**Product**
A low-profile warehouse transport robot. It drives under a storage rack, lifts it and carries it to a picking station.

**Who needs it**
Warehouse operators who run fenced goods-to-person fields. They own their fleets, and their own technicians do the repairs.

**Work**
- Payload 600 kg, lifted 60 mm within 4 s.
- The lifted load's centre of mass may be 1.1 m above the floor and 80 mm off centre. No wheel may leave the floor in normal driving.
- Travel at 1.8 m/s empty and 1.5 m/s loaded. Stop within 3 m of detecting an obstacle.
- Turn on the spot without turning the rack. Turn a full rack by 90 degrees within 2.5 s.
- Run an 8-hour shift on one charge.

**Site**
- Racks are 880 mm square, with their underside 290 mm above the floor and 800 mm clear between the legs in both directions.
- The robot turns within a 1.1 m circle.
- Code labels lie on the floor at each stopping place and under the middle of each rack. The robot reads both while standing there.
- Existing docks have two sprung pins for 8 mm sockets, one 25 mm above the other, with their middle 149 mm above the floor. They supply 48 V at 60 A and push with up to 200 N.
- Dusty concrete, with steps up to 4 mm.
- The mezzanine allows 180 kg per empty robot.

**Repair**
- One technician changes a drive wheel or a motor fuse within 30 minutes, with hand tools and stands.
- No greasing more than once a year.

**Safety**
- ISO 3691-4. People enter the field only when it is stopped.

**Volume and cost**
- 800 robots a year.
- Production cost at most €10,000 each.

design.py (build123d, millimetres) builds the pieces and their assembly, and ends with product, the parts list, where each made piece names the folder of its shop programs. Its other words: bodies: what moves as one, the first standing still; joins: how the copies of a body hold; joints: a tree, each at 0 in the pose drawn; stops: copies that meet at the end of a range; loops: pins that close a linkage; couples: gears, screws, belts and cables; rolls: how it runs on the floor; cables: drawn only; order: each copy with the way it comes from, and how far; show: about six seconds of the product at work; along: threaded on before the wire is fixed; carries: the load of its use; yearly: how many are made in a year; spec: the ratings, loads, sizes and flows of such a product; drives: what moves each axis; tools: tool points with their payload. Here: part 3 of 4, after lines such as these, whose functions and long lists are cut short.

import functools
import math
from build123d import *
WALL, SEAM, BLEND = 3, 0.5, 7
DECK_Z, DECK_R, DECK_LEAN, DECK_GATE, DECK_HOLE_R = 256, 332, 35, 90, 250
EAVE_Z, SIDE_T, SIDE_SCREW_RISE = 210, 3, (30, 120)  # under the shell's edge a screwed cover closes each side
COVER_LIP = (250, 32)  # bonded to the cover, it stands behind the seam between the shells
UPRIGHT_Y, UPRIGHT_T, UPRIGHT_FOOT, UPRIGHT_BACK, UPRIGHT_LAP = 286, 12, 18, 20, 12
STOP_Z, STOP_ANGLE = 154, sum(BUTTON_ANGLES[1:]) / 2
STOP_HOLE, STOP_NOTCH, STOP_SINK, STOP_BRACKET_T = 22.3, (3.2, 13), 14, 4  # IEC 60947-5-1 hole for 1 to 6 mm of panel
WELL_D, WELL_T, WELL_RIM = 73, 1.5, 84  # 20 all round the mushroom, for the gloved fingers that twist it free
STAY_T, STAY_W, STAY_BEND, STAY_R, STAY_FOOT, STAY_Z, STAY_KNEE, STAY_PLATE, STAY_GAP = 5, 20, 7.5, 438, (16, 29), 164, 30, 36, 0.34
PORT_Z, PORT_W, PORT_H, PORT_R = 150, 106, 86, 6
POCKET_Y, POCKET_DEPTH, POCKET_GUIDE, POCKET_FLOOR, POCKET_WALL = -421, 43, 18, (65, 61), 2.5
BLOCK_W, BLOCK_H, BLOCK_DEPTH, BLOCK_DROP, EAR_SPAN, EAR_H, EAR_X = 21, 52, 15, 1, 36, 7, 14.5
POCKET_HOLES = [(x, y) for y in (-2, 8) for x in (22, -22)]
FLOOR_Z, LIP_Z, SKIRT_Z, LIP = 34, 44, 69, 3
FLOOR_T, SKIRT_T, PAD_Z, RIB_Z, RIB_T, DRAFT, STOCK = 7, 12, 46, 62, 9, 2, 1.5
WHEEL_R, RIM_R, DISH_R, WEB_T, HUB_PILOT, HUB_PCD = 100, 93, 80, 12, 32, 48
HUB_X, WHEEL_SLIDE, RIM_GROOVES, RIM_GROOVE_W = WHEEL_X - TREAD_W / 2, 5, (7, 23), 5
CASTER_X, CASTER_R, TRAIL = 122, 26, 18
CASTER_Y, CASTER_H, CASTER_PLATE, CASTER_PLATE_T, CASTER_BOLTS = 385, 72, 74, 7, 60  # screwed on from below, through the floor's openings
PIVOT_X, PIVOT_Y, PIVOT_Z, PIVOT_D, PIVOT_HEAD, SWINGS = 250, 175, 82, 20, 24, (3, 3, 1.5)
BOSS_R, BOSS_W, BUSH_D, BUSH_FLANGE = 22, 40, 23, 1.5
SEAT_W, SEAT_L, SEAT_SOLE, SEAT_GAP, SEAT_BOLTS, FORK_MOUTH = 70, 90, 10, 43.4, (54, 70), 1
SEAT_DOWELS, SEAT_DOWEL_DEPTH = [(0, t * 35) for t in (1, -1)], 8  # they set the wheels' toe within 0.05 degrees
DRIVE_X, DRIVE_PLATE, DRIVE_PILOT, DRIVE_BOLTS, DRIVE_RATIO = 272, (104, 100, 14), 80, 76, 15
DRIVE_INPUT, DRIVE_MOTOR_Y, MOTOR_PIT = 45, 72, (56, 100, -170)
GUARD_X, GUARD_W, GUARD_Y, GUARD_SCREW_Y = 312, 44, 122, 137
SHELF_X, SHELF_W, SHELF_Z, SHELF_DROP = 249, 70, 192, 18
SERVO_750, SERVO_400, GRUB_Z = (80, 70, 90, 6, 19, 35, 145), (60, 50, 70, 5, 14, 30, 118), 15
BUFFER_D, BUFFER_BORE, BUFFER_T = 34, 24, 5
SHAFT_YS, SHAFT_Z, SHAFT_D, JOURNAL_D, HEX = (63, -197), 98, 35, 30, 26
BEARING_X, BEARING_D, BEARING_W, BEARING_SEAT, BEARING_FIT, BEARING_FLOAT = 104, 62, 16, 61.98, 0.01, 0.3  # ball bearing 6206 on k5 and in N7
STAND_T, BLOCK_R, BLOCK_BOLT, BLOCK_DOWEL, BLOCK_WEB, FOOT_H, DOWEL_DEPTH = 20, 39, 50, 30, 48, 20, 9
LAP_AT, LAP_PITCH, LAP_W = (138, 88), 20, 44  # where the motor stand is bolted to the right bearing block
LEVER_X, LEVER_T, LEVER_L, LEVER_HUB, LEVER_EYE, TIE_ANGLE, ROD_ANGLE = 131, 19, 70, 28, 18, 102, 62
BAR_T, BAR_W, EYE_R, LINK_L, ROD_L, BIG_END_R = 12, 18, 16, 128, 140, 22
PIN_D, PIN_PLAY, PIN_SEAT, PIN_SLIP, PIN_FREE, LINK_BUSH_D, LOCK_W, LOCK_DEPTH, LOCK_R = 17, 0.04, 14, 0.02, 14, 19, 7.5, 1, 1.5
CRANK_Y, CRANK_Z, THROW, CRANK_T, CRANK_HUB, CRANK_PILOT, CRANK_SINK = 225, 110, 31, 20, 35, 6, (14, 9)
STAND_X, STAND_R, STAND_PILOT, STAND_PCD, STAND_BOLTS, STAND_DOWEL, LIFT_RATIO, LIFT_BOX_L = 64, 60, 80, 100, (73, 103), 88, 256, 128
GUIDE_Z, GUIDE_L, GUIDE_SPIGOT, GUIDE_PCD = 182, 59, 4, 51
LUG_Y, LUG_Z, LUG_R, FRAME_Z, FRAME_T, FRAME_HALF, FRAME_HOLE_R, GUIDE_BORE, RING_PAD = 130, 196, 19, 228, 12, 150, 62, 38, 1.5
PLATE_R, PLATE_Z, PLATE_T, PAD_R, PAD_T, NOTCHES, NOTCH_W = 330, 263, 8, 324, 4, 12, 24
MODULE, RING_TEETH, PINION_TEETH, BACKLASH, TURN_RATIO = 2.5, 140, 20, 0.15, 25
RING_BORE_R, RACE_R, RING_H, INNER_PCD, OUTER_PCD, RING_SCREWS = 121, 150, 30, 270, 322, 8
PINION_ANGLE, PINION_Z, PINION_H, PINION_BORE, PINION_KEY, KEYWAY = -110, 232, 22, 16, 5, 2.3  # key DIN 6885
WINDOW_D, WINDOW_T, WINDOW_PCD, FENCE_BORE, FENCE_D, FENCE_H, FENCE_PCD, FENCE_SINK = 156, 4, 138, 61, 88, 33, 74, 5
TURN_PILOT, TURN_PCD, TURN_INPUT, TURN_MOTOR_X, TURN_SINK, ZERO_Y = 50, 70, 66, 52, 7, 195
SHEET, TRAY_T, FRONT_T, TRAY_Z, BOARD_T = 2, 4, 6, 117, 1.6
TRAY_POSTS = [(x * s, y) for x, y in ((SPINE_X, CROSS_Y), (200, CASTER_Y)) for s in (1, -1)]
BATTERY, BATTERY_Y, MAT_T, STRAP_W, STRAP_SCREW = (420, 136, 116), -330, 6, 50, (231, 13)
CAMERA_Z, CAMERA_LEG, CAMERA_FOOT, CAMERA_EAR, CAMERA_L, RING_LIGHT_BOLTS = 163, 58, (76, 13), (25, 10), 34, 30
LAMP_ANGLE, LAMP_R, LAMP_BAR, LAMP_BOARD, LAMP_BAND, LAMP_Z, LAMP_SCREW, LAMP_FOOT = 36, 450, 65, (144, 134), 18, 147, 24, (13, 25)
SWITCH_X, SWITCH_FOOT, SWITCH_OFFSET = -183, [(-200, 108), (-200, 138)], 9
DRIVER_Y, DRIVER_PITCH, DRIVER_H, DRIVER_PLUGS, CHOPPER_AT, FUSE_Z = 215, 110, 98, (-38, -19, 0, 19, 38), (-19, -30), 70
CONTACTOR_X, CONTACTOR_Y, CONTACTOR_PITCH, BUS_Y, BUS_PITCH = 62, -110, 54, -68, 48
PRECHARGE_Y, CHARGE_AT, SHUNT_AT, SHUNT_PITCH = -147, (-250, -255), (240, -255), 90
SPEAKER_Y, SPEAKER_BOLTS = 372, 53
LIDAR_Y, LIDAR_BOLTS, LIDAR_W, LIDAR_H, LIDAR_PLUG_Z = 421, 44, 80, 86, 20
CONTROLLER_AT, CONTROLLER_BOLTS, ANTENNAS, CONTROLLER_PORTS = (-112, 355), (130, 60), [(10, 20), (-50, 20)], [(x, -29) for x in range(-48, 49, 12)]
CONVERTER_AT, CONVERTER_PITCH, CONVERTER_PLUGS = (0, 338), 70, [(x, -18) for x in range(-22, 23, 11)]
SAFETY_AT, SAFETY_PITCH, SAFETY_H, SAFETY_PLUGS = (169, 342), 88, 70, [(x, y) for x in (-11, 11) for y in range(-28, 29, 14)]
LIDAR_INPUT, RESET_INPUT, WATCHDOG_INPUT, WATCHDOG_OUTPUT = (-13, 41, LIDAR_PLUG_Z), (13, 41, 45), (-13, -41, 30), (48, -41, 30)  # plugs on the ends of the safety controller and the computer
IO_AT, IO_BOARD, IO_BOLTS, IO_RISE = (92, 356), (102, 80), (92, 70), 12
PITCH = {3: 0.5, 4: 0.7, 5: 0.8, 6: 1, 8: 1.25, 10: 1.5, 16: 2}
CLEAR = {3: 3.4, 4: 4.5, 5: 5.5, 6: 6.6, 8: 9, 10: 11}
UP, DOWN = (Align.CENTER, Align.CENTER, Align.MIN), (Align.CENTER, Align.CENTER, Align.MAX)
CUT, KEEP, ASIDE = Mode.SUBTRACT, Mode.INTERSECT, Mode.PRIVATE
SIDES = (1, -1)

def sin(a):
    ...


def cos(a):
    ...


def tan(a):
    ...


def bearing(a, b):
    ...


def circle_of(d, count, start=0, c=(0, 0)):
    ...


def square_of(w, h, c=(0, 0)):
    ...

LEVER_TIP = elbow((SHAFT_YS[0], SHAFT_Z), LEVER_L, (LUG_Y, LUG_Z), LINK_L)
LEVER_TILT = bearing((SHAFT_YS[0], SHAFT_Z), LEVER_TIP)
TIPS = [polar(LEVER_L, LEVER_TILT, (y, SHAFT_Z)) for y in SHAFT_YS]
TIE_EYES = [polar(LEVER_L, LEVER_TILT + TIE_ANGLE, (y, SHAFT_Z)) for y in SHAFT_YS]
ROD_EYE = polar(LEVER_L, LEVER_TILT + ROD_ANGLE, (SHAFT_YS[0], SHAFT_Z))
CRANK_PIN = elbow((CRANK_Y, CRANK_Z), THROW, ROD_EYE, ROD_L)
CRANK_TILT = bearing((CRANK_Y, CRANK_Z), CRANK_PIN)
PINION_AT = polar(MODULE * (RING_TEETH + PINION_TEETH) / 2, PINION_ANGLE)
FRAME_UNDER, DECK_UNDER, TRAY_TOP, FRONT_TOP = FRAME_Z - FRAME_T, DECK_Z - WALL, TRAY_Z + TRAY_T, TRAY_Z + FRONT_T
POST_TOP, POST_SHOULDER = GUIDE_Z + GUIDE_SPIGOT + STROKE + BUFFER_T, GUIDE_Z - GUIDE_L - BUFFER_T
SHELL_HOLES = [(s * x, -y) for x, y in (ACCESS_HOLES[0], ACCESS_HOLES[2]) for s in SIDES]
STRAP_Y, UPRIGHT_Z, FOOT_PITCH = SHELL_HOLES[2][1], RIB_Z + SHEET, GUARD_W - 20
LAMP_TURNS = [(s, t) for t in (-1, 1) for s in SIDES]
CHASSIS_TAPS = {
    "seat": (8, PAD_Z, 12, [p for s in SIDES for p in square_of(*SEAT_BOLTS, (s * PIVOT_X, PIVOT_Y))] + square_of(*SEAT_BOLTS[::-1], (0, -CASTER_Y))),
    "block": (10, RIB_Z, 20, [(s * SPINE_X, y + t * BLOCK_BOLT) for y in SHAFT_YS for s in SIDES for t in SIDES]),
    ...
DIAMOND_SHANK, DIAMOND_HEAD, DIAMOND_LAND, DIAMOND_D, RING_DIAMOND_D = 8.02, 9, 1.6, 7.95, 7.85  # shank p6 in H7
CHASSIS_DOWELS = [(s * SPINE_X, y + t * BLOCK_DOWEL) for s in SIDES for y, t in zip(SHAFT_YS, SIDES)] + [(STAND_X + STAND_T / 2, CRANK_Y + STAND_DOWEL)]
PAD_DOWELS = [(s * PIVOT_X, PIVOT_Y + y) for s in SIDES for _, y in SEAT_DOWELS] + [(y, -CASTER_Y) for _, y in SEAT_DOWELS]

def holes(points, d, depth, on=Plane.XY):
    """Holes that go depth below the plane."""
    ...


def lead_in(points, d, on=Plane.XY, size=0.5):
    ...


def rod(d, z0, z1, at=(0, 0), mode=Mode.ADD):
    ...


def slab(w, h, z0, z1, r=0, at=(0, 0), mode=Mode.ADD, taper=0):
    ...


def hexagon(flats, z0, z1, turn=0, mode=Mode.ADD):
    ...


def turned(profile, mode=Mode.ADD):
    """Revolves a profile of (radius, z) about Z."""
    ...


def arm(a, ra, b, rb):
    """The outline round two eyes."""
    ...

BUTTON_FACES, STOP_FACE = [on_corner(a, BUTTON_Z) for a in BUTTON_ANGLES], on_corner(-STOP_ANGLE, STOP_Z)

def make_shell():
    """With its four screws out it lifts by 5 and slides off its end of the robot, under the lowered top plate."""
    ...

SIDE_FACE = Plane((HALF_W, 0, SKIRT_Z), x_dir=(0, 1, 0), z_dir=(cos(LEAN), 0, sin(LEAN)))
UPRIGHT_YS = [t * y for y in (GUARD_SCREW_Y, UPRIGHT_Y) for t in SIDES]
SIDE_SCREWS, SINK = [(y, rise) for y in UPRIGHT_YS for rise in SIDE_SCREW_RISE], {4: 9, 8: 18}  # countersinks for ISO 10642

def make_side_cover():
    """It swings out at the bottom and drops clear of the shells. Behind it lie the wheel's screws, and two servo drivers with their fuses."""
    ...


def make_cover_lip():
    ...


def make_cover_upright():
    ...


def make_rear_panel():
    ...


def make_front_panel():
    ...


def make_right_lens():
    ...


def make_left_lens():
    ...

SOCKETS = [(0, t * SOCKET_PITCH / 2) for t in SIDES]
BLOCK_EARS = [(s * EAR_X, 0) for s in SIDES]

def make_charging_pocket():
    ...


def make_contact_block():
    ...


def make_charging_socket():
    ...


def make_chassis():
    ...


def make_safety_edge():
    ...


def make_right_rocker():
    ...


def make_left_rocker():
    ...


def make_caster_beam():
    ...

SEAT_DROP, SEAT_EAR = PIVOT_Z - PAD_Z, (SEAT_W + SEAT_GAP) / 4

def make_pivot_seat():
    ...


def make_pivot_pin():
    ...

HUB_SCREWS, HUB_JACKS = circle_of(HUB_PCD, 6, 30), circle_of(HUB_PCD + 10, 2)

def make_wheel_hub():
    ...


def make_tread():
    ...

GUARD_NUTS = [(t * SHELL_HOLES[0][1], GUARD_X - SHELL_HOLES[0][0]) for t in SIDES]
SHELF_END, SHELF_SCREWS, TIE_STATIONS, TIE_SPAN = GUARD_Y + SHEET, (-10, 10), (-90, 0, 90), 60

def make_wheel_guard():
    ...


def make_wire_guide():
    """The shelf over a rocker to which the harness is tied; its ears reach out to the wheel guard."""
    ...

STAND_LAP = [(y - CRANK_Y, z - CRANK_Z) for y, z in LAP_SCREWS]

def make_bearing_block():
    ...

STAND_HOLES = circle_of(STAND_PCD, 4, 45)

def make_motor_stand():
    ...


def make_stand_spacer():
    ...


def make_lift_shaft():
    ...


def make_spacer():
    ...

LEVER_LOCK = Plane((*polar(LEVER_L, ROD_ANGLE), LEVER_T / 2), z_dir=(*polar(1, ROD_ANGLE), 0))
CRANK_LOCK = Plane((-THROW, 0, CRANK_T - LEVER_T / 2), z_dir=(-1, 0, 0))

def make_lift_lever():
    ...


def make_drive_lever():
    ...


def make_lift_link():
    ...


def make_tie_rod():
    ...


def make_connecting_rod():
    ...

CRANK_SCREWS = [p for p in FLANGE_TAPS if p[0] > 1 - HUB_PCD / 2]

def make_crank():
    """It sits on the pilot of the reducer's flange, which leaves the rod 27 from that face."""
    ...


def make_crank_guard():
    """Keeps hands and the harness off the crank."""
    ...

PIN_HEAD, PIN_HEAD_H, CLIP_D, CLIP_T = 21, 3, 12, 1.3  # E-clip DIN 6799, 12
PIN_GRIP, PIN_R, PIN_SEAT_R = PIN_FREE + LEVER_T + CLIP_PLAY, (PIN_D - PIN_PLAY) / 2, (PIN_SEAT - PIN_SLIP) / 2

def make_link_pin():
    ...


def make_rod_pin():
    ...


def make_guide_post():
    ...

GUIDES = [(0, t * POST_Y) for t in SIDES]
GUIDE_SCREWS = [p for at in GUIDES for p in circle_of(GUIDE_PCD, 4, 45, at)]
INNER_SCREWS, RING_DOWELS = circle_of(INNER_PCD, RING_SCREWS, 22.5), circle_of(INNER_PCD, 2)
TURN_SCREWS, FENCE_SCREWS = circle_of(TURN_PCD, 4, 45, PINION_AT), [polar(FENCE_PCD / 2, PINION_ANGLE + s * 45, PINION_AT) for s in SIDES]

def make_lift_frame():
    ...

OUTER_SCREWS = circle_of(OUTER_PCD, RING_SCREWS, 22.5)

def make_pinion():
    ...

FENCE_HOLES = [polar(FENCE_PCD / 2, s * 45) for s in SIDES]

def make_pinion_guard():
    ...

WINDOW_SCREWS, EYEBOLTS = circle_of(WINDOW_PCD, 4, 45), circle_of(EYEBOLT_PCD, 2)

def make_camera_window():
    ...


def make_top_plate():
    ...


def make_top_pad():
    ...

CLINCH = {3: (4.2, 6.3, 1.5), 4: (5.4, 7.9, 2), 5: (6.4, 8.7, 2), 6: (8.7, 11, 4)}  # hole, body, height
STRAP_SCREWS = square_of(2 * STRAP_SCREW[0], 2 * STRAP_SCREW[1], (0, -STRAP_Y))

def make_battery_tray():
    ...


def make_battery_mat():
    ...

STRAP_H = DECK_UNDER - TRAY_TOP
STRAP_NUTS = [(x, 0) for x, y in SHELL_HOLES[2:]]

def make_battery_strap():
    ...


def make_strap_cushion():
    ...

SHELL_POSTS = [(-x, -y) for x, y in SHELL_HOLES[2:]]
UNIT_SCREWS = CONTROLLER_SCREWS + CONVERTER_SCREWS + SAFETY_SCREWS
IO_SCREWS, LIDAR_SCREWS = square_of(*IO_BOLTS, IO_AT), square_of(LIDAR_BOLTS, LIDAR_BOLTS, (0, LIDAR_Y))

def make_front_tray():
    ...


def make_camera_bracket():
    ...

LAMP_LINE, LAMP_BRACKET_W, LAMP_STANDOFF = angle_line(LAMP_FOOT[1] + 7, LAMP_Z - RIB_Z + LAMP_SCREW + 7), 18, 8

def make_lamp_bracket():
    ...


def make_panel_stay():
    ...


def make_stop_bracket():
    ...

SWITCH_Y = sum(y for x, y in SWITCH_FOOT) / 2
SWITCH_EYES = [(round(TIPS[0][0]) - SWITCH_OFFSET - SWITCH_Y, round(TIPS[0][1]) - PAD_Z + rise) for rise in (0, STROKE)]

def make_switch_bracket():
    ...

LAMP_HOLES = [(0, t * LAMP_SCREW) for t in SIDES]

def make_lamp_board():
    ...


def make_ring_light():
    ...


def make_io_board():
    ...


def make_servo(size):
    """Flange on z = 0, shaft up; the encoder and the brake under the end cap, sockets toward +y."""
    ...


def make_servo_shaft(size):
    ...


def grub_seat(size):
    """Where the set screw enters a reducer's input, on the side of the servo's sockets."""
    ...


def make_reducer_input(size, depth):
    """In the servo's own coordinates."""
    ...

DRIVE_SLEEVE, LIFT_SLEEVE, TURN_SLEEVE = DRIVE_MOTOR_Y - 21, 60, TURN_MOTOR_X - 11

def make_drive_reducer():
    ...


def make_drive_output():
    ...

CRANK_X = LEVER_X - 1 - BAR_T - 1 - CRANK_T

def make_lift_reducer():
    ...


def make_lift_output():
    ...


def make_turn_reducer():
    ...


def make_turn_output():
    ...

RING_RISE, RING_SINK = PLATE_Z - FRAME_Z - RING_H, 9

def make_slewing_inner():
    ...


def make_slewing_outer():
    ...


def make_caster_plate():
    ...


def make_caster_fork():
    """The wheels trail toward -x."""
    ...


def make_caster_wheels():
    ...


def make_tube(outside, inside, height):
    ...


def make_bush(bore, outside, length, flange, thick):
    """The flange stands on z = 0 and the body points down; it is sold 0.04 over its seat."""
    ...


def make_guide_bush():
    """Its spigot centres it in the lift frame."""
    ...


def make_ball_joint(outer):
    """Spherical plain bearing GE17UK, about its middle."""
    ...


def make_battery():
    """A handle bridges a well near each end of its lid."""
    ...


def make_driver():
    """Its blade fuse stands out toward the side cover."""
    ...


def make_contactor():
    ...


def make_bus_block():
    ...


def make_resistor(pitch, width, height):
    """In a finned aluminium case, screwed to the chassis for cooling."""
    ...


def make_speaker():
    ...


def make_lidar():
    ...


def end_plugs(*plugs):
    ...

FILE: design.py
def make_controller():
    w, h = CONTROLLER_BOLTS
    with BuildPart() as box:
        slab(w + 12, h + 16, 0, 3, 3)
        holes(square_of(w, h), CLEAR[4], 3, Plane.XY.offset(3))
        slab(w - 12, h + 16, 3, 48, 3)
        for x in (-35, -25, -15, -5, 25, 35, 45):
            slab(5, h, 42, 48, at=(x, 12), mode=CUT)
        for at in CONTROLLER_PORTS:
            slab(10, 11, 48, 53, 1, at)
        end_plugs(WATCHDOG_OUTPUT)
        holes(ANTENNAS, 6, 8, Plane.XY.offset(48))
    return box.part


def make_antenna():
    with BuildPart() as antenna:
        turned([(0, -6), (3, -6), (3, 0), (5, 0), (5, 22), (3.5, 78), (0, 80)])
    return antenna.part


def make_converter():
    with BuildPart() as box:
        slab(56, CONVERTER_PITCH + 12, 0, 3, 3)
        holes([(0, t * CONVERTER_PITCH / 2) for t in SIDES], CLEAR[4], 3, Plane.XY.offset(3))
        slab(56, CONVERTER_PITCH - 12, 3, 28, 2)
        for k in range(-2, 3):
            slab(4, 40, 22, 28, at=(10 * k, 12), mode=CUT)
        for at in CONVERTER_PLUGS:
            slab(9, 10, 28, 34, 1, at)
    return box.part


def make_safety_controller():
    with BuildPart() as box:
        slab(45, SAFETY_PITCH + 12, 0, 3, 3)
        holes([(0, t * SAFETY_PITCH / 2) for t in SIDES], CLEAR[4], 3, Plane.XY.offset(3))
        slab(45, SAFETY_PITCH - 12, 3, SAFETY_H - 5, 2)
        for at in SAFETY_PLUGS:
            slab(16, 11, SAFETY_H - 5, SAFETY_H, 1, at)
        end_plugs(LIDAR_INPUT, RESET_INPUT, WATCHDOG_INPUT)
    return box.part


CAMERA_SCREWS, CAMERA_TAPS = [(s * CAMERA_EAR[0], CAMERA_EAR[1]) for s in SIDES], [(s * CAMERA_EAR[0], -CAMERA_EAR[1]) for s in SIDES]


def make_camera():
    with BuildPart() as camera:
        slab(60, 36, 0, 5, 3)
        holes(CAMERA_SCREWS, CLEAR[4], 5, Plane.XY.offset(5))
        holes(CAMERA_TAPS, 4, 5, Plane.XY.offset(5))
        slab(40, 40, 0, CAMERA_L, 3)
        slab(46, 12, 11, 23, 1)
        holes(square_of(RING_LIGHT_BOLTS, RING_LIGHT_BOLTS), 3, 7, Plane.XY.offset(CAMERA_L))
        rod(20, CAMERA_L, CAMERA_L + 16)
        lead_in([(0, 0)], 10, Plane.XY.offset(CAMERA_L + 16), 3)
    return camera.part


def make_proximity_switch(length):
    with BuildPart() as switch:
        rod(8, -length, 0)
    return switch.part


def panel_body(thread, depth):
    """A panel part's thread and body, behind its collar on z = 0."""
    rod(thread, -14, 0)
    rod(thread - 3, -depth, -14)


def make_button():
    with BuildPart() as button:
        panel_body(19, 32)
        hexagon(22, 0, 3, 30)
        turned([(0, 3), (10.8, 3), (10.8, 6), (9.8, 7), (0, 7)])
    return button.part


def make_service_socket():
    with BuildPart() as socket:
        panel_body(19, 26)
        hexagon(22, 0, 3, 20)
        turned([(0, 3), (10.5, 3), (10.5, 4.5), (9, 6), (0, 6)])
        rod(14, 3, 6, mode=CUT)
        rod(11, -10, 3, mode=CUT)
    return socket.part


def make_socket_insert():
    with BuildPart() as insert:
        rod(11, -10, 5)
        holes(circle_of(7.6, 8) + circle_of(2.8, 2, 90), 1, 6, Plane.XY.offset(5))
    return insert.part


def make_hand_socket():
    """Two large contacts take a hand charger, and two small ones a rescue pack."""
    with BuildPart() as socket:
        panel_body(19, 26)
        hexagon(22, 0, 3, 30)
        turned([(0, 3), (10.5, 3), (10.5, 5), (9.5, 6), (0, 6)])
        holes(circle_of(8, 2), 3, 12, Plane.XY.offset(6))
        holes(circle_of(9, 2, 90), 1.6, 12, Plane.XY.offset(6))
    return socket.part


def make_stop_button():
    with BuildPart() as button:
        panel_body(22, 42)
        slab(STOP_NOTCH[0] - 0.2, 3, -WELL_T - STOP_BRACKET_T + 0.5, 0, at=(0, STOP_NOTCH[1] - 1.7))
        turned([(0, 0), (14, 0), (14, 5), (9, 5), (9, 11), (15, 12), (15, 17), (10, 20), (0, 21)])
    return button.part


def make_stop_well():
    """It sinks the mushroom behind the safety edge; z = 0 is the floor on which the button's collar bears."""
    with BuildPart() as well:
        rod(WELL_D, -WELL_T, STOP_SINK + 0.2)
        rod(WELL_RIM, STOP_SINK + 0.2, STOP_SINK + WELL_T)
        rod(WELL_D - 2 * WELL_T, 0, STOP_SINK + WELL_T, mode=CUT)
        rod(STOP_HOLE, -WELL_T, 0, mode=CUT)
        slab(*STOP_NOTCH, -WELL_T, 0, at=(0, STOP_NOTCH[1] / 2), mode=CUT)
    return well.part


def make_hex_spacer(d, flats, length, stud):
    with BuildPart() as spacer:
        hexagon(flats, 0, length)
        rod(d, -stud, 0)
        holes([(0, 0)], d, 12, Plane.XY.offset(length))
    return spacer.part


LUG_T, LUG_MOUTH = 1.5, (30, 0, 4)


def make_cable_lug():
    with BuildPart() as lug:
        extrude(arm((0, 0), 6, (12, 0), 4), amount=LUG_T, dir=(0, 0, 1))
        with Locations(Plane(LUG_MOUTH, z_dir=(1, 0, 0))):
            Cylinder(3.9, 18, align=DOWN)
        holes([(0, 0)], 6.4, LUG_T, Plane.XY.offset(LUG_T))
    return lug.part


def make_cable_tie():
    with BuildPart() as tie:
        with BuildSketch(Plane.YZ):
            with Locations((0, 18)):
                RectangleRounded(TIE_SPAN + 1.2, 42.4, 1.6)
                RectangleRounded(TIE_SPAN - 1.2, 40, 0.4, mode=CUT)
        extrude(amount=1.8, both=True)
        slab(6, 6, 38, 43, 1)
    return tie.part


# ---- Standard fasteners ----

CAP_HEAD, BUTTON_HEAD = {3: 5.5, 4: 7, 5: 8.5, 6: 10, 8: 13, 10: 16}, {5: (9.5, 2.75), 6: (10.5, 3.3), 10: (17.5, 5.5)}
KEY_SIZE = {3: 2.5, 4: 3, 5: 4, 6: 5, 8: 6, 10: 8}


def shank(d, length):
    return [(0, -length), (d / 2 - 0.6, -length), (d / 2, 0.6 - length)]


@functools.cache
def make_cap_screw(d, length):
    r = CAP_HEAD[d] / 2
    with BuildPart() as screw:
        turned([*shank(d, length), (d / 2, 0), (r, 0), (r, 0.9 * d), (r - 0.09 * d, d), (0, d)])
        hexagon(KEY_SIZE[d], 0.45 * d, d, mode=CUT)
    return screw.part


@functools.cache
def make_button_screw(d, length):
    r, h = BUTTON_HEAD[d][0] / 2, BUTTON_HEAD[d][1]
    with BuildPart() as screw:
        turned([*shank(d, length), (d / 2, 0), (r, 0), (r, 0.15 * h), (0.9 * r, 0.4 * h), (0.7 * r, 0.75 * h), (0.45 * r, h), (0, h)])
        hexagon(0.6 * d if d != 6 else 4, 0.4 * h, h, mode=CUT)
    return screw.part


def make_sunk_screw(d, length):
    with BuildPart() as screw:
        turned([*shank(d, length), (d / 2, -0.62 * d), (1.12 * d, 0), (0, 0)])
        hexagon(0.625 * d, -0.44 * d, 0, mode=CUT)
    return screw.part


def make_set_screw(length):
    with BuildPart() as screw:
        turned([*shank(6, length), (3, 0), (0, 0)])
        hexagon(3, -3.5, 0, mode=CUT)
    return screw.part


def make_nut(d, flats, height):
    with BuildPart() as nut:
        hexagon(flats, 0, height)
        rod(d, 0, height, mode=CUT)
    return nut.part


def make_lock_nut():
    with BuildPart() as nut:
        hexagon(10, 0, 5.2)
        turned([(0, 5.2), (4.7, 5.2), (4, 7), (0, 7)])
        rod(6, 0, 7, mode=CUT)
    return nut.part


def make_clinch_nut(d):
    hole, body, height = CLINCH[d]
    with BuildPart() as nut:
        rod(body, 0, height)
        rod(hole, -0.9, 0)
        rod(d, -0.9, height, mode=CUT)
    return nut.part


def make_dowel(d, length):
    with BuildPart() as dowel:
        rod(d, 0, length)
        chamfer(dowel.edges().filter_by(GeomType.CIRCLE), 0.6)
    return dowel.part


def make_diamond_pin(length, across):
    """A dowel whose head bears on two lands, toward +x and -x, and is free along y."""
    waist = DIAMOND_LAND / 2 + across / 2 * tan(30)
    with BuildPart() as pin:
        rod(DIAMOND_SHANK, 0, length - DIAMOND_HEAD)
        with BuildSketch(Plane.XY.offset(length - DIAMOND_HEAD)):
            Circle(across / 2)
            Polygon((waist / tan(30), 0), (0, waist), (-waist / tan(30), 0), (0, -waist), align=None, mode=KEEP)
        extrude(amount=DIAMOND_HEAD)
        add(make_dowel(DIAMOND_SHANK, length), mode=KEEP)
    return pin.part


def make_e_clip():
    """Open toward -x."""
    with BuildPart() as clip:
        rod(23, 0, CLIP_T)
        rod(CLIP_D, 0, CLIP_T, mode=CUT)
        slab(12, 10, 0, CLIP_T, at=(-6, 0), mode=CUT)
    return clip.part


# ---- Where the copies stand ----

def facing(origin, z=(0, 0, 1), x=None):
    return Location(Plane(origin, z_dir=z, x_dir=x) if x else Plane(origin, z_dir=z))


def on_side(x, point, turn=0):
    """A plate that lies across x, its own x turned from +y toward +z."""
    return facing((x, *point), (1, 0, 0), (0, cos(turn), sin(turn)))


def along_x(x, point, way):
    return facing((x, *point), (way, 0, 0), (0, 1, 0))


def over(places, points, z=0.0, flip=False):
    return [place * Pos(*p, z) * Rot(180 * flip, 0, 0) for place in places for p in points]


def on_chassis(name, rise):
    _, z, _, places = CHASSIS_TAPS[name]
    return [Pos(*p, z + rise) for p in places]


ORIGIN, HALVES, FLIP = [Location()], [Location(), Rot(0, 0, 180)], Rot(180, 0, 0)
PIVOTS = [Pos(s * PIVOT_X, PIVOT_Y, PIVOT_Z) for s in SIDES] + [Location((0, -CASTER_Y, PIVOT_Z), (0, 0, 90))]
SEATS = [PIVOTS[0] * HALVES[1], *PIVOTS[1:]]  # the head of each pin looks toward the middle of the robot
SEAT_PINS, BLOCK_PINS = over(ORIGIN, PAD_DOWELS, PAD_Z + 1 - SEAT_DOWEL_DEPTH), over(ORIGIN, CHASSIS_DOWELS, RIB_Z - 8)
DIAMOND_PINS = BLOCK_PINS[1::2] + [place * Rot(seat.orientation) for place, seat in zip(SEAT_PINS[1::2], PIVOTS)]  # their lands look across the line to their dowel
CASTERS = [(s * CASTER_X, t * CASTER_Y) for t in SIDES for s in SIDES]
CASTER_PLATES = [Location((x, y, 0), (0, 0, 45 * (y > 0))) for x, y in CASTERS]
CASTER_FORKS = [Location((x, y, 0), (0, 0, 180 * (x < 0))) for x, y in CASTERS]
DRIVES = [along_x(s * DRIVE_X, (0, WHEEL_R), s) * Rot(0, 0, -90) for s in SIDES]
DRIVE_MOTORS = [facing((s * (DRIVE_X - DRIVE_INPUT), -DRIVE_MOTOR_Y, WHEEL_R), (0, 1, 0), (-1, 0, 0)) for s in SIDES]
HUBS = [place * Pos(0, 0, HUB_X - DRIVE_X) for place in DRIVES]
GUARDS = [Location((s * GUARD_X, 0, RIB_Z), (0, 0, 90 * s)) for s in SIDES]
SIDE_COVERS = [half * Location(SIDE_FACE) for half in HALVES]
UPRIGHTS = [half * facing((GUARD_X, y + UPRIGHT_T / 2, UPRIGHT_Z), (0, -1, 0), (1, 0, 0)) for half in HALVES for y in UPRIGHT_YS]
SHELF_NUTS = [facing((s * GUARD_X + x, t * GUARD_Y, SHELF_Z - SHELF_DROP), (0, -t, 0)) for s in SIDES for t in SIDES for x in SHELF_SCREWS]
STATIONS = [(s, k) for k in range(2) for s in SIDES]  # front right, front left, rear right, rear left
AXES = [(y, SHAFT_Z) for y in SHAFT_YS]
LINK_X, TIE_X = LEVER_X + LEVER_T + 1, LEVER_X - 1 - BAR_T
LINK_TILT = bearing(LEVER_TIP, (LUG_Y, LUG_Z))
LUG_EYES = [(t * LUG_Y, LUG_Z) for t in SIDES]


def across(s, x, thick):
    """Where a plate's underside lies on side s, if it begins x from the middle."""
    return x if s > 0 else -x - thick


LEVERS = [on_side(across(s, LEVER_X, LEVER_T), AXES[k], LEVER_TILT) for s, k in STATIONS]
BLOCKS = [facing((s * (BEARING_X + STAND_T), sum(SHAFT_YS) / 2, SHAFT_Z), (-s, 0, 0), (0, -s, 0)) for s in SIDES]
LINKS = [facing((s * (LINK_X + BAR_T), *TIPS[k]), (-s, 0, 0), (0, cos(LINK_TILT), sin(LINK_TILT))) for s, k in STATIONS]
BEARINGS = [along_x(s * BEARING_X, AXES[k], s) for s, k in STATIONS]
LINK_EYES = [(s, eyes[k]) for eyes in (TIPS, LUG_EYES) for s, k in STATIONS]
PIN_PLACES = [along_x(s * (LEVER_X + LEVER_T + PIN_FREE), eye, s) for s, eye in LINK_EYES] + [along_x(s * (LEVER_X - PIN_FREE), TIE_EYES[k], -s) for s, k in STATIONS]
CLIP_TURNS = [90] * 4 + [180 * k for _, k in STATIONS] + [90] * 4  # at the lift frame they slide in from the ends, under its corner ribs
CLIPS = [place * Pos(0, 0, -PIN_GRIP - CLIP_T) * Rot(0, 0, turn) for place, turn in zip(PIN_PLACES, CLIP_TURNS)]
ROD_PINS = [along_x(LEVER_X - PIN_FREE, ROD_EYE, -1), along_x(CRANK_X + CRANK_T + PIN_FREE, CRANK_PIN, 1)]
STAND = on_side(STAND_X, (CRANK_Y, CRANK_Z))
LIFT_MOTOR = on_side(STAND_X - LIFT_BOX_L, (CRANK_Y, CRANK_Z))
CRANK = on_side(CRANK_X, (CRANK_Y, CRANK_Z), CRANK_TILT + 180)
BALL = along_x(TIE_X + BAR_T / 2, CRANK_PIN, 1)
FRAME = Pos(0, 0, FRAME_Z)
RING_PINS = over([FRAME], RING_DOWELS, -11)
TURN_BOX = Pos(*PINION_AT, FRAME_UNDER)
TURN_MOTOR = facing((PINION_AT[0] + TURN_MOTOR_X, PINION_AT[1], FRAME_UNDER - TURN_INPUT), (-1, 0, 0), (0, 0, 1))
GRUBS = [place * Location(grub_seat(size)) for place, size in (*[(place, SERVO_750) for place in DRIVE_MOTORS + [LIFT_MOTOR]], (TURN_MOTOR, SERVO_400))]
PINION_TURN = Rot(0, 0, PINION_ANGLE + 180 + 180 / PINION_TEETH + PINION_ANGLE * RING_TEETH / PINION_TEETH)
PLATE = Pos(0, 0, PLATE_Z + PLATE_T)
REAR_TRAY, FRONT_TRAY = Location((0, 0, TRAY_Z), (0, 0, 180)), Pos(0, 0, TRAY_Z)
STRAP = Pos(0, STRAP_Y, TRAY_TOP)
POCKET = facing((0, POCKET_Y, PORT_Z), (0, -1, 0), (1, 0, 0))
BLOCK = POCKET * Pos(0, -BLOCK_DROP, POCKET_WALL)
CAMERAS = [Pos(0, 0, CAMERA_Z + SHEET), Pos(0, 0, CAMERA_Z) * FLIP]
LAMP_BRACKETS = [Rot(0, 0, t * (90 - s * LAMP_ANGLE)) * Pos(LAMP_R, -s * t * LAMP_BAR, RIB_Z) for s, t in LAMP_TURNS]
LAMP_FACES = [place * facing((0, 0, LAMP_Z - RIB_Z), (1, 0, 0), (0, -s * t, 0)) for place, (s, t) in zip(LAMP_BRACKETS, LAMP_TURNS)]
SWITCH_BRACKET = Pos(SWITCH_X - SHEET, SWITCH_Y, PAD_Z)
SWITCH_AXES = [(y + SWITCH_Y, z + PAD_Z) for y, z in SWITCH_EYES]
SWITCH_FACE = -(LEVER_X + LEVER_T + PIN_FREE + PIN_HEAD_H + 1.5)
REAR_CONTROLS = [Location(plane) for plane in BUTTON_FACES]  # jog button, service socket, brake release
FRONT_CONTROLS = [HALVES[1] * place for place in REAR_CONTROLS]  # reset button, hand socket, power button
STOP = HALVES[1] * Location(STOP_FACE.offset(-STOP_SINK))
BACK_NUT = Pos(0, 0, -WALL - 0.15) * FLIP
STAYS = [Location((0, 0, RIB_Z), (0, 0, t * (90 + s * STOP_ANGLE))) for s, t in LAMP_TURNS]
PIN_LOCKS = [place * Location(plane.offset(PIN_SEAT / 2 - LOCK_DEPTH + 10)) for place, plane in ((LEVERS[0], LEVER_LOCK), (CRANK, CRANK_LOCK))]
CABLE_LUGS = [place * Rot(0, 0, turn) for place, turn in zip(over([BLOCK], SOCKETS, -POCKET_WALL - 1.6 - 5.2, True), (200, 180))]
SHELVES = [Location((s * SHELF_X, 0, SHELF_Z), (0, 0, -90 * s)) for s in SIDES]
FENCE = Location((*PINION_AT, FRAME_Z - RING_PAD), (0, 0, PINION_ANGLE))

SERVO_BOLTS = {size: circle_of(size[2], 4, 45) for size in (SERVO_750, SERVO_400)}
# Screws in metal, set screws and spacers go in with medium threadlocker
SCREWS = {  # name: standard, thread, length, places
    "Seat screw": ("ISO4762", 8, 20, on_chassis("seat", SEAT_SOLE)),
    "Caster screw": ("ISO4762", 6, 20, over(CASTER_PLATES, square_of(CASTER_BOLTS, CASTER_BOLTS), CASTER_H - CASTER_PLATE_T, True)),
    "Reducer screw": ("ISO4762", 8, 25, over(DRIVES, square_of(DRIVE_BOLTS, DRIVE_BOLTS), -12, True)),
    "Motor screw": ("ISO4762", 6, 16, over(DRIVE_MOTORS + [LIFT_MOTOR], SERVO_BOLTS[SERVO_750], -8, True)),
    "Wheel screw": ("ISO4762", 8, 25, over(HUBS, HUB_SCREWS, WEB_T)),
    "Guard screw": ("ISO4762", 6, 30, on_chassis("guard", SHEET + UPRIGHT_FOOT) + on_chassis("upright", UPRIGHT_FOOT)),
    "Wire guide screw": ("ISO4762", 4, 8, over(SHELF_NUTS, [(0, 0)], -2 * SHEET, True)),
    "Block screw": ("ISO4762", 10, 65, on_chassis("block", BLOCK_WEB)),
    "Shaft screw": ("ISO4762", 10, 20, [along_x(s * (LEVER_X + LEVER_T + 3), AXES[k], s) for s, k in STATIONS]),
    "Stand screw": ("ISO4762", 10, 35, on_chassis("stand", FOOT_H)),
    "Lap screw": ("ISO4762", 10, 60, over([STAND], STAND_LAP, 0, True)),
    "Crank screw": ("ISO4762", 8, 25, over([CRANK], CRANK_SCREWS, CRANK_T - CRANK_SINK[1])),
    "Lift reducer screw": ("ISO4762", 10, 35, over([STAND], STAND_HOLES, STAND_T)),
    "Post screw": ("ISO7380", 10, 20, over(ORIGIN, GUIDES, POST_TOP + 3)),
    "Guide screw": ("ISO4762", 5, 16, over(ORIGIN, GUIDE_SCREWS, GUIDE_Z - 8, True)),
    "Ring screw": ("ISO4762", 8, 35, over([FRAME], INNER_SCREWS, RING_H - RING_SINK)),
    "Turn reducer screw": ("ISO4762", 5, 12, over([FRAME], TURN_SCREWS, -TURN_SINK)),
    "Turn motor screw": ("ISO4762", 5, 16, over([TURN_MOTOR], SERVO_BOLTS[SERVO_400], -8, True)),
    "Pinion screw": ("ISO7380", 5, 12, [Pos(*PINION_AT, PINION_Z + PINION_H + 2)]),
    "Pinion guard screw": ("ISO4762", 4, 35, over([FENCE], FENCE_HOLES, FENCE_H - FENCE_SINK)),
    "Window screw": ("ISO4762", 4, 10, over([PLATE], WINDOW_SCREWS, -PLATE_T - WINDOW_T, True)),
    "Stay screw": ("ISO4762", 6, 16, on_chassis("stay", STAY_T)[:6] + on_chassis("stay", STOP_BRACKET_T)[6:]),
    "Tray screw": ("ISO7380", 6, 12, over([FRONT_TRAY], TRAY_POSTS, FRONT_T) + over([REAR_TRAY], TRAY_POSTS, TRAY_T)),
    "Strap screw": ("ISO4762", 6, 12, over([REAR_TRAY], STRAP_SCREWS, TRAY_T + SHEET)),
    "Shell screw": ("ISO7380", 5, 10, over(HALVES, SHELL_HOLES, DECK_Z + 1)),
    "Panel screw": ("ISO4762", 4, 12, on_chassis("panel", WALL)),
    "Driver screw": ("ISO4762", 4, 12, on_chassis("driver", 3)),
    "Contactor screw": ("ISO4762", 4, 12, on_chassis("contactor", 4) + on_chassis("bus", 4) + on_chassis("charge", 4) + on_chassis("resistor", 3)),
    "Speaker screw": ("ISO4762", 4, 10, on_chassis("speaker", 3)),
    "Bracket screw": ("ISO4762", 4, 10, on_chassis("camera", SHEET) + on_chassis("switch", SHEET) + on_chassis("lamp", SHEET) + on_chassis("cover", SHEET)),
    "Camera screw": ("ISO4762", 4, 12, over(CAMERAS, CAMERA_SCREWS, 5)),
    "Ring light screw": ("ISO4762", 3, 6, over(CAMERAS, square_of(RING_LIGHT_BOLTS, RING_LIGHT_BOLTS), CAMERA_L + BOARD_T)),
    "Board screw": ("ISO4762", 3, 6, over(LAMP_FACES, LAMP_HOLES, LAMP_STANDOFF + BOARD_T) + over([FRONT_TRAY], IO_SCREWS, IO_RISE + BOARD_T)),
    "Lidar screw": ("ISO4762", 4, 12, over([FRONT_TRAY], LIDAR_SCREWS, 0, True)),
    "Unit screw": ("ISO4762", 4, 8, over([FRONT_TRAY], UNIT_SCREWS, FRONT_T + 3)),
    "Pocket screw": ("ISO4762", 3, 12, over([POCKET], POCKET_HOLES[:2], POCKET_WALL) + over([POCKET], POCKET_HOLES[2:], -TRAY_T, True)),
    "Ear screw": ("ISO4762", 3, 10, over([BLOCK], BLOCK_EARS, -POCKET_WALL, True)),
}


def screws(name):
    standard, d, length, places = SCREWS[name]
    screw = (make_cap_screw if standard == "ISO4762" else make_button_screw)(d, length)
    return [place * screw for place in places]

def placed(piece, places):
    return [place * piece for place in places]


if __name__ == "__main__":
    servo, servo_shaft = make_servo(SERVO_750), make_servo_shaft(SERVO_750)
    assembly = Compound(children=[
        Location() * make_chassis(),  # Chassis
        *placed(make_safety_edge(), HALVES),  # Safety edge
        *placed(make_shell(), HALVES),  # Shell
        *placed(make_side_cover(), SIDE_COVERS),  # Side cover
        *placed(make_cover_lip(), over(SIDE_COVERS, [(0, EAVE_Z - SKIRT_Z + UPRIGHT_LAP - COVER_LIP[1] / 2)], -2 * SIDE_T)),  # Cover lip
        *placed(make_cover_upright(), UPRIGHTS),  # Cover upright
        *placed(make_sunk_screw(4, 12), over(SIDE_COVERS, SIDE_SCREWS, -0.02)),  # Cover screw
        Location() * make_rear_panel(),  # Rear panel
        HALVES[1] * make_front_panel(),  # Front panel
        *placed(make_right_lens(), HALVES),  # Right lens
        *placed(make_left_lens(), HALVES),  # Left lens
        *placed(make_button(), REAR_CONTROLS[::2] + FRONT_CONTROLS[::2]),  # Button
        REAR_CONTROLS[1] * make_service_socket(),  # Service socket
        REAR_CONTROLS[1] * make_socket_insert(),  # Socket insert
        FRONT_CONTROLS[1] * make_hand_socket(),  # Hand socket
        STOP * make_stop_button(),  # Stop button
        STOP * make_stop_well(),  # Stop well
        *placed(make_nut(19, 22, 3), [place * BACK_NUT for place in REAR_CONTROLS + FRONT_CONTROLS]),  # Button nut
        STOP * Pos(0, 0, -WELL_T - STOP_BRACKET_T) * FLIP * make_nut(22, 26, 4),  # Stop nut
        *placed(make_panel_stay(), STAYS[:3]),  # Panel stay
        STAYS[3] * make_stop_bracket(),  # Stop bracket
        *placed(make_dowel(8, 16), SEAT_PINS[::2]),  # Seat dowel
        *placed(make_pivot_seat(), SEATS),  # Pivot seat
        *placed(make_pivot_pin(), [place * along_x(-SEAT_W / 2, (0, 0), 1) for place in SEATS]),  # Pivot pin
        *placed(make_set_screw(12), over(SEATS, [(SEAT_EAR, 0)], PIVOT_D / 2 - LOCK_DEPTH + 12)),  # Pivot set screw
        *placed(make_bush(PIVOT_D, BUSH_D, 16.5, 30, BUSH_FLANGE), [place * along_x(s * BOSS_W / 2, (0, 0), s) for place in PIVOTS for s in SIDES]),  # Pivot bush
        PIVOTS[0] * make_right_rocker(),  # Right rocker
        PIVOTS[1] * make_left_rocker(),  # Left rocker
        PIVOTS[2] * make_caster_beam(),  # Caster beam
        *placed(make_caster_plate(), CASTER_PLATES),  # Caster plate
        *placed(make_caster_fork(), CASTER_FORKS),  # Caster fork
        *placed(make_caster_wheels(), [place * facing((-TRAIL, 0, CASTER_R), (0, 1, 0)) for place in CASTER_FORKS]),  # Caster wheels
        *placed(make_drive_reducer(), DRIVES),  # Drive reducer
        *placed(make_drive_output(), DRIVES),  # Drive output
        *placed(make_reducer_input(SERVO_750, DRIVE_SLEEVE), DRIVE_MOTORS),  # Drive input
        *placed(servo, DRIVE_MOTORS),  # Drive motor
        *placed(servo_shaft, DRIVE_MOTORS),  # Drive motor shaft
        *placed(make_wheel_hub(), HUBS),  # Wheel hub
        *placed(make_tread(), HUBS),  # Tread
        *placed(make_wheel_guard(), GUARDS),  # Wheel guard
        *placed(make_wire_guide(), SHELVES),  # Wire guide
        *placed(make_cable_tie(), over(SHELVES, [(x, 0) for x in TIE_STATIONS])),  # Cable tie
        *placed(make_clinch_nut(4), SHELF_NUTS),  # Wire guide nut
        *placed(make_dowel(8, 16), BLOCK_PINS[::2]),  # Block dowel
        *placed(make_diamond_pin(16, DIAMOND_D), DIAMOND_PINS),  # Diamond pin
        *placed(make_bearing_block(), BLOCKS),  # Bearing block
        *placed(make_tube(BEARING_D, 41.2, BEARING_W), BEARINGS),  # Bearing outer ring
        *placed(make_tube(41, JOURNAL_D, BEARING_W), BEARINGS),  # Bearing inner ring
        *placed(make_lift_shaft(), [on_side(0, axis, LEVER_TILT) for axis in AXES]),  # Lift shaft
        *placed(make_spacer(), over(BEARINGS, [(0, 0)], BEARING_W)),  # Spacer
        LEVERS[0] * make_drive_lever(),  # Drive lever
        *placed(make_lift_lever(), LEVERS[1:]),  # Lift lever
        *placed(make_tube(34, 11, 3), [along_x(s * (LEVER_X + LEVER_T), AXES[k], s) for s, k in STATIONS] + over(ORIGIN, GUIDES, POST_TOP)),  # End washer
        *placed(make_lift_link(), LINKS),  # Lift link
        *placed(make_tie_rod(), [along_x(s * TIE_X, TIE_EYES[1], s) for s in SIDES]),  # Tie rod
        on_side(TIE_X, ROD_EYE, bearing(ROD_EYE, CRANK_PIN)) * make_connecting_rod(),  # Connecting rod
        *placed(make_bush(PIN_D, LINK_BUSH_D, BAR_T, 25, 1), over(PIN_PLACES + ROD_PINS[:1], [(0, 0)], 1 - PIN_FREE, True)),  # Link bush
        *placed(make_link_pin(), PIN_PLACES),  # Link pin
        *placed(make_e_clip(), CLIPS),  # Pin clip
        *placed(make_rod_pin(), ROD_PINS),  # Rod pin
        *placed(make_set_screw(10), PIN_LOCKS),  # Pin set screw
        BALL * make_ball_joint(True),  # Ball joint outer ring
        BALL * make_ball_joint(False),  # Ball joint inner ring
        CRANK * make_crank(),  # Crank
        Pos(0, CRANK_Y, RIB_Z) * make_crank_guard(),  # Crank guard
        STAND * make_motor_stand(),  # Motor stand
        on_side(STAND_X + STAND_T, LAP_AT) * make_stand_spacer(),  # Stand spacer
        STAND * make_lift_reducer(),  # Lift reducer
        CRANK * Pos(0, 0, STAND_X - CRANK_X) * make_lift_output(),  # Lift output
        LIFT_MOTOR * make_reducer_input(SERVO_750, LIFT_SLEEVE),  # Lift input
        LIFT_MOTOR * servo,  # Lift motor
        LIFT_MOTOR * servo_shaft,  # Lift motor shaft
        *placed(make_guide_post(), on_chassis("post", 0)),  # Guide post
        *placed(make_guide_bush(), over(ORIGIN, GUIDES, GUIDE_Z)),  # Guide bush
        *placed(make_tube(BUFFER_D, BUFFER_BORE, BUFFER_T), [Pos(*at, z) for z in (POST_SHOULDER, POST_TOP - BUFFER_T) for at in GUIDES]),  # Buffer
        FRAME * make_lift_frame(),  # Lift frame
        RING_PINS[0] * make_dowel(8, 20),  # Ring dowel
        RING_PINS[1] * Rot(0, 0, 90) * make_diamond_pin(20, RING_DIAMOND_D),  # Ring diamond pin
        FRAME * make_slewing_inner(),  # Slewing inner ring
        FRAME * make_slewing_outer(),  # Slewing outer ring
        TURN_BOX * make_turn_reducer(),  # Turn reducer
        TURN_BOX * PINION_TURN * make_turn_output(),  # Turn output
        TURN_MOTOR * make_reducer_input(SERVO_400, TURN_SLEEVE),  # Turn input
        TURN_MOTOR * make_servo(SERVO_400),  # Turn motor
        TURN_MOTOR * make_servo_shaft(SERVO_400),  # Turn motor shaft
        *placed(make_set_screw(6), GRUBS),  # Input set screw
        Pos(*PINION_AT, PINION_Z) * PINION_TURN * make_pinion(),  # Pinion
        Pos(*PINION_AT, PINION_Z + PINION_H) * make_tube(22, 5.5, 2),  # Pinion washer
        FENCE * make_pinion_guard(),  # Pinion guard
        PLATE * make_top_plate(),  # Top plate
        Pos(0, 0, PLATE_Z - WINDOW_T) * make_camera_window(),  # Camera window
        PLATE * make_top_pad(),  # Top pad
        *placed(make_sunk_screw(8, 20), over([PLATE], OUTER_SCREWS, -0.04)),  # Plate screw
        Pos(0, ZERO_Y, PLATE_Z - 1.5) * make_proximity_switch(52),  # Zero switch
        *placed(make_proximity_switch(28), [along_x(SWITCH_FACE, axis, 1) for axis in SWITCH_AXES]),  # Limit switch
        *placed(make_nut(8, 13, 4), [along_x(x, axis, 1) for axis in SWITCH_AXES for x in (SWITCH_X, SWITCH_X - SHEET - 4)] + [Pos(0, ZERO_Y, z) for z in (FRAME_Z - RING_PAD, FRAME_UNDER - 4)]),  # Switch nut
        SWITCH_BRACKET * make_switch_bracket(),  # Switch bracket
        Pos(0, 0, RIB_Z) * make_camera_bracket(),  # Camera bracket
        *placed(make_camera(), CAMERAS),  # Camera
        *placed(make_ring_light(), over(CAMERAS, [(0, 0)], CAMERA_L)),  # Ring light
        *placed(make_lamp_bracket(), LAMP_BRACKETS),  # Lamp bracket
        *placed(make_tube(CLINCH[3][0], 3, LAMP_STANDOFF), over(LAMP_FACES, LAMP_HOLES)),  # Lamp standoff
        *placed(make_lamp_board(), over(LAMP_FACES, [(0, 0)], LAMP_STANDOFF)),  # Lamp board
        *placed(make_driver(), [Location((s * GUARD_X, t * DRIVER_Y, RIB_Z), (0, 0, 180 * (s < 0))) for s, t in LAMP_TURNS]),  # Servo driver
        *placed(make_contactor(), [Pos(s * CONTACTOR_X, CONTACTOR_Y, RIB_Z) for s in SIDES] + [Location((*CHARGE_AT, RIB_Z), (0, 0, 90))]),  # Contactor
        Pos(0, PRECHARGE_Y, RIB_Z) * make_resistor(BUS_PITCH, 16, 16),  # Precharge resistor
        Pos(*SHUNT_AT, RIB_Z) * make_resistor(SHUNT_PITCH, 40, 26),  # Brake resistor
        Pos(0, BUS_Y, RIB_Z) * make_bus_block(),  # Distribution block
        Pos(0, SPEAKER_Y, PAD_Z) * make_speaker(),  # Speaker
        *placed(make_hex_spacer(6, 10, TRAY_Z - RIB_Z, 10), on_chassis("tray", 0)),  # Tray post
        REAR_TRAY * make_battery_tray(),  # Battery tray
        *placed(make_clinch_nut(6), over([REAR_TRAY], STRAP_SCREWS, 0, True)),  # Strap nut
        REAR_TRAY * Pos(0, 0, TRAY_T) * make_battery_mat(),  # Battery mat
        Pos(0, BATTERY_Y, TRAY_TOP + MAT_T) * make_battery(),  # Battery
        STRAP * make_battery_strap(),  # Battery strap
        STRAP * Pos(0, 0, STRAP_H - SHEET) * FLIP * make_strap_cushion(),  # Strap cushion
        *placed(make_clinch_nut(5), over(GUARDS, GUARD_NUTS, DECK_UNDER - RIB_Z - SHEET, True) + over([STRAP], STRAP_NUTS, STRAP_H - SHEET, True)),  # Shell nut
        *placed(make_tube(15, 5.3, 1), over(HALVES, SHELL_HOLES, DECK_Z)),  # Shell washer
        POCKET * make_charging_pocket(),  # Charging pocket
        BLOCK * make_contact_block(),  # Contact block
        *placed(make_charging_socket(), over([BLOCK], SOCKETS)),  # Charging socket
        *placed(make_tube(18, 6.4, 1.6), over([BLOCK], SOCKETS, -POCKET_WALL, True)),  # Terminal washer
        *placed(make_nut(6, 10, 5.2), over([BLOCK], SOCKETS, -POCKET_WALL - 1.6, True)),  # Terminal nut
        *placed(make_cable_lug(), CABLE_LUGS),  # Cable lug
        *placed(make_lock_nut(), over(CABLE_LUGS, [(0, 0)], LUG_T)),  # Lug nut
        *placed(make_nut(3, 5.5, 2.4), [place * Rot(0, 0, 30) for place in over([POCKET], POCKET_HOLES[:2], -TRAY_T, True) + over([POCKET], POCKET_HOLES[2:], POCKET_WALL)]),  # Pocket nut
        FRONT_TRAY * make_front_tray(),  # Front tray
        *placed(make_hex_spacer(5, 8, DECK_UNDER - FRONT_TOP, 6), over(ORIGIN, SHELL_POSTS, FRONT_TOP)),  # Shell post
        *placed(make_tube(CLINCH[3][0], 3, IO_RISE), over([FRONT_TRAY], IO_SCREWS)),  # Board standoff
        Pos(*IO_AT, TRAY_Z + IO_RISE) * make_io_board(),  # IO board
        Pos(*CONTROLLER_AT, FRONT_TOP) * make_controller(),  # Controller
        *placed(make_antenna(), over([Pos(*CONTROLLER_AT, FRONT_TOP)], ANTENNAS, 48)),  # Antenna
        Pos(*CONVERTER_AT, FRONT_TOP) * make_converter(),  # Converter
        Pos(*SAFETY_AT, FRONT_TOP) * make_safety_controller(),  # Safety controller
        Pos(0, LIDAR_Y, FRONT_TOP) * make_lidar(),  # Lidar
        *screws("Seat screw"),  # Seat screw
        *screws("Caster screw"),  # Caster screw
        *screws("Reducer screw"),  # Reducer screw
        *screws("Motor screw"),  # Motor screw
        *screws("Wheel screw"),  # Wheel screw
        *screws("Guard screw"),  # Guard screw
        *screws("Wire guide screw"),  # Wire guide screw
        *screws("Block screw"),  # Block screw
        *screws("Shaft screw"),  # Shaft screw
        *screws("Stand screw"),  # Stand screw
        *screws("Lap screw"),  # Lap screw
        *screws("Crank screw"),  # Crank screw
        *screws("Lift reducer screw"),  # Lift reducer screw
        *screws("Post screw"),  # Post screw
        *screws("Guide screw"),  # Guide screw
        *screws("Ring screw"),  # Ring screw
        *screws("Turn reducer screw"),  # Turn reducer screw
        *screws("Turn motor screw"),  # Turn motor screw
        *screws("Pinion screw"),  # Pinion screw
        *screws("Pinion guard screw"),  # Pinion guard screw
        *screws("Window screw"),  # Window screw
        *screws("Stay screw"),  # Stay screw
        *screws("Tray screw"),  # Tray screw
        *screws("Strap screw"),  # Strap screw
        *screws("Shell screw"),  # Shell screw
        *screws("Panel screw"),  # Panel screw
        *screws("Driver screw"),  # Driver screw
        *screws("Contactor screw"),  # Contactor screw
        *screws("Speaker screw"),  # Speaker screw
        *screws("Bracket screw"),  # Bracket screw
        *screws("Camera screw"),  # Camera screw
        *screws("Ring light screw"),  # Ring light screw
        *screws("Board screw"),  # Board screw
        *screws("Lidar screw"),  # Lidar screw
        *screws("Unit screw"),  # Unit screw
        *screws("Pocket screw"),  # Pocket screw
        *screws("Ear screw"),  # Ear screw
    ])


# ---- The product ----

def n(name, *numbers):
    """Copies of a piece by number; a pair (first, last) is a run."""
    return [f"{name}-{k}" for item in numbers or (1,) for k in (range(item[0], item[1] + 1) if isinstance(item, tuple) else (item,))]


def one(*names):
    return [f"{name}-1" for name in names]


def every(name):
    return n(name, (1, len(SCREWS[name][3])))


def share(name, k, count):
    """The k-th lot of count copies."""
    return n(name, (k * count + 1, (k + 1) * count))


def thread(d, start, end, male=False, pitch=None):
    return {"male": male, "d": d, "pitch": pitch or PITCH[d], "from": list(start), "to": list(end)}


def threads(points, d, depth, on=Plane.XY):
    return [thread(d, on.from_local_coords((*p, 0)), on.from_local_coords((*p, -depth))) for p in points]


def made(folder, material, finish):
    return {"folder": folder, "material": material, "finish": finish}


def bought(name, finish="steel", grams=None, material=None, **more):
    return {"bought": name, "finish": finish, **({"grams": grams} if grams else {}), **({"material": material} if material else {}), **more}


ALUMINIUM, SHEET_ALUMINIUM, SHEET_STEEL, PLATE_STEEL = "aluminium 6061-T6", "aluminium 5052-H32", "galvanised steel DX51D", "structural steel S355"
BIG_SERVO = "servo motor 48 V 750 W, 2.39 Nm, 3000 rpm, 80 frame, with 24 V brake and encoder"
SMALL_SERVO = "servo motor 48 V 400 W, 1.27 Nm, 3000 rpm, 60 frame, with 24 V brake and encoder"
DRIVE_GEARS = "right-angle planetary reducer 15:1, 90 frame, flange output on taper roller bearings, sealed"
LIFT_GEARS = "planetary reducer 256:1, 115 frame, 260 Nm, flange output on taper roller bearings for 10 kN at 30 mm from its face"
TURN_GEARS = "right-angle planetary reducer 25:1, 60 frame, 40 Nm, keyed shaft 16"
SLEWING = "four-point slewing ring bearing 242 x 355 x 35, 140 outer teeth module 2.5, sealed"
BALL_JOINT = "spherical plain bearing GE17UK, PTFE-lined, maintenance-free"
CASTER = "twin-wheel swivel castor 52 mm, 250 kg, plate 74 x 74"
SERVICE = "round panel socket M19, 10 pins"
CHARCOAL = "#2c2c2e plastic"
big_seat = lambda on: threads(SERVO_BOLTS[SERVO_750], 6, 10, on)
panel_thread = lambda d, pitch: [thread(d, (0, 0, 0), (0, 0, -14), True, pitch)]

pieces = {
    "Chassis": made("chassis", "aluminium A356", "#a9a9ab paint"),
    "Shell": made("shell", "ABS V0", "#c4c4c6 paint"),
    "Side cover": made("side_cover", SHEET_ALUMINIUM, "#c4c4c6 paint"),
    "Cover lip": made("cover_lip", SHEET_ALUMINIUM, "aluminium"),
    "Cover upright": made("cover_upright", ALUMINIUM, "aluminium"),
    "Rear panel": made("rear_panel", "ABS V0", CHARCOAL),
    "Front panel": made("front_panel", "ABS V0", CHARCOAL),
    "Right lens": made("right_lens", "PC", "#00cdff plastic"),
    "Left lens": made("left_lens", "PC", "#00cdff plastic"),
    "Charging pocket": made("charging_pocket", "PC-ABS V0", "#0e0e0e plastic"),
    "Contact block": made("contact_block", "phenolic laminate", "#222222 plastic"),
    "Charging socket": made("charging_socket", "brass C360", "silver"),
    "Pivot seat": made("pivot_seat", ALUMINIUM, "aluminium"),
    "Pivot pin": made("pivot_pin", "steel C45", "steel"),
    "Right rocker": made("right_rocker", "ductile iron", "dark grey paint"),
    "Left rocker": made("left_rocker", "ductile iron", "dark grey paint"),
    "Caster beam": made("caster_beam", "ductile iron", "dark grey paint"),
    "Wheel hub": made("wheel_hub", ALUMINIUM, "aluminium"),
    "Tread": made("tread", "TPU", "#1a1a1a plastic"),
    "Wheel guard": made("wheel_guard", SHEET_STEEL, "zinc steel"),
    "Wire guide": made("wire_guide", SHEET_STEEL, "zinc steel"),
    "Bearing block": made("bearing_block", ALUMINIUM, "aluminium"),
    "Motor stand": made("motor_stand", ALUMINIUM, "aluminium"),
    "Stand spacer": made("stand_spacer", ALUMINIUM, "aluminium"),
    "Lift shaft": made("lift_shaft", "alloy steel 42CrMo4", "blackened steel"),
    "Spacer": made("spacer", "mild steel S235", "blackened steel"),
    "Drive lever": made("drive_lever", PLATE_STEEL, "zinc steel"),
    "Lift lever": made("lift_lever", PLATE_STEEL, "zinc steel"),
    "Lift link": made("lift_link", PLATE_STEEL, "zinc steel"),
    "Tie rod": made("tie_rod", PLATE_STEEL, "zinc steel"),
    "Connecting rod": made("connecting_rod", PLATE_STEEL, "zinc steel"),
    "Crank": made("crank", "steel C45", "blackened steel"),
    "Crank guard": made("crank_guard", SHEET_STEEL, "zinc steel"),
    "Link pin": made("link_pin", "alloy steel 42CrMo4", "steel"),
    "Rod pin": made("rod_pin", "alloy steel 42CrMo4", "steel"),
    "Guide post": made("guide_post", "steel C45", "steel"),
    "Lift frame": made("lift_frame", "aluminium A356", "aluminium"),  # T6 like the chassis
    "Pinion": made("pinion", "alloy steel 42CrMo4", "blackened steel"),
    "Pinion guard": made("pinion_guard", "acetal (POM)", "black plastic"),
    "Camera window": made("camera_window", "acrylic", "clear"),
    "Top plate": made("top_plate", PLATE_STEEL, "#3c3c3e paint"),
    "Top pad": made("top_pad", "rubber NBR", "black rubber"),
    "Battery tray": made("battery_tray", PLATE_STEEL, "zinc steel"),
    "Battery mat": made("battery_mat", "rubber EPDM", "black rubber"),
    "Battery strap": made("battery_strap", SHEET_STEEL, "zinc steel"),
    "Strap cushion": made("strap_cushion", "rubber EPDM", "black rubber"),
    "Front tray": made("front_tray", SHEET_ALUMINIUM, "aluminium"),
    "Camera bracket": made("camera_bracket", SHEET_STEEL, "zinc steel"),
    "Lamp bracket": made("lamp_bracket", SHEET_STEEL, "zinc steel"),
    "Panel stay": made("panel_stay", PLATE_STEEL, "zinc steel"),
    "Stop bracket": made("stop_bracket", PLATE_STEEL, "zinc steel"),
    "Switch bracket": made("switch_bracket", SHEET_STEEL, "zinc steel"),
    "Lamp board": made("lamp_board", "FR4", "white plastic"),
    "Ring light": made("ring_light", "FR4", "white plastic"),
    "IO board": made("io_board", "FR4", "green plastic"),

    "Safety edge": bought("safety edge 12 mm, 8.2 kOhm, self-adhesive, with end plugs", "black rubber", 90, "rubber EPDM"),
    "Button": bought("metal push button 19 mm, 24 V 2 A", "#b4b4b6 paint", 25, "stainless steel 304", threads=panel_thread(19, 1)),
    "Service socket": bought(SERVICE, "chrome", 25, "brass C360", threads=panel_thread(19, 1)),
    "Socket insert": bought(SERVICE, "#f5e400 plastic", 3),
    "Hand socket": bought("round panel socket M19, finger-safe, two contacts for 48 V 15 A and two for 5 A", "chrome", 25, "brass C360", threads=panel_thread(19, 1)),
    "Stop button": bought("emergency stop button 22 mm, twist to release, two break contacts 24 V 5 A", "#c8281e plastic", 40, threads=panel_thread(22, 1.5)),
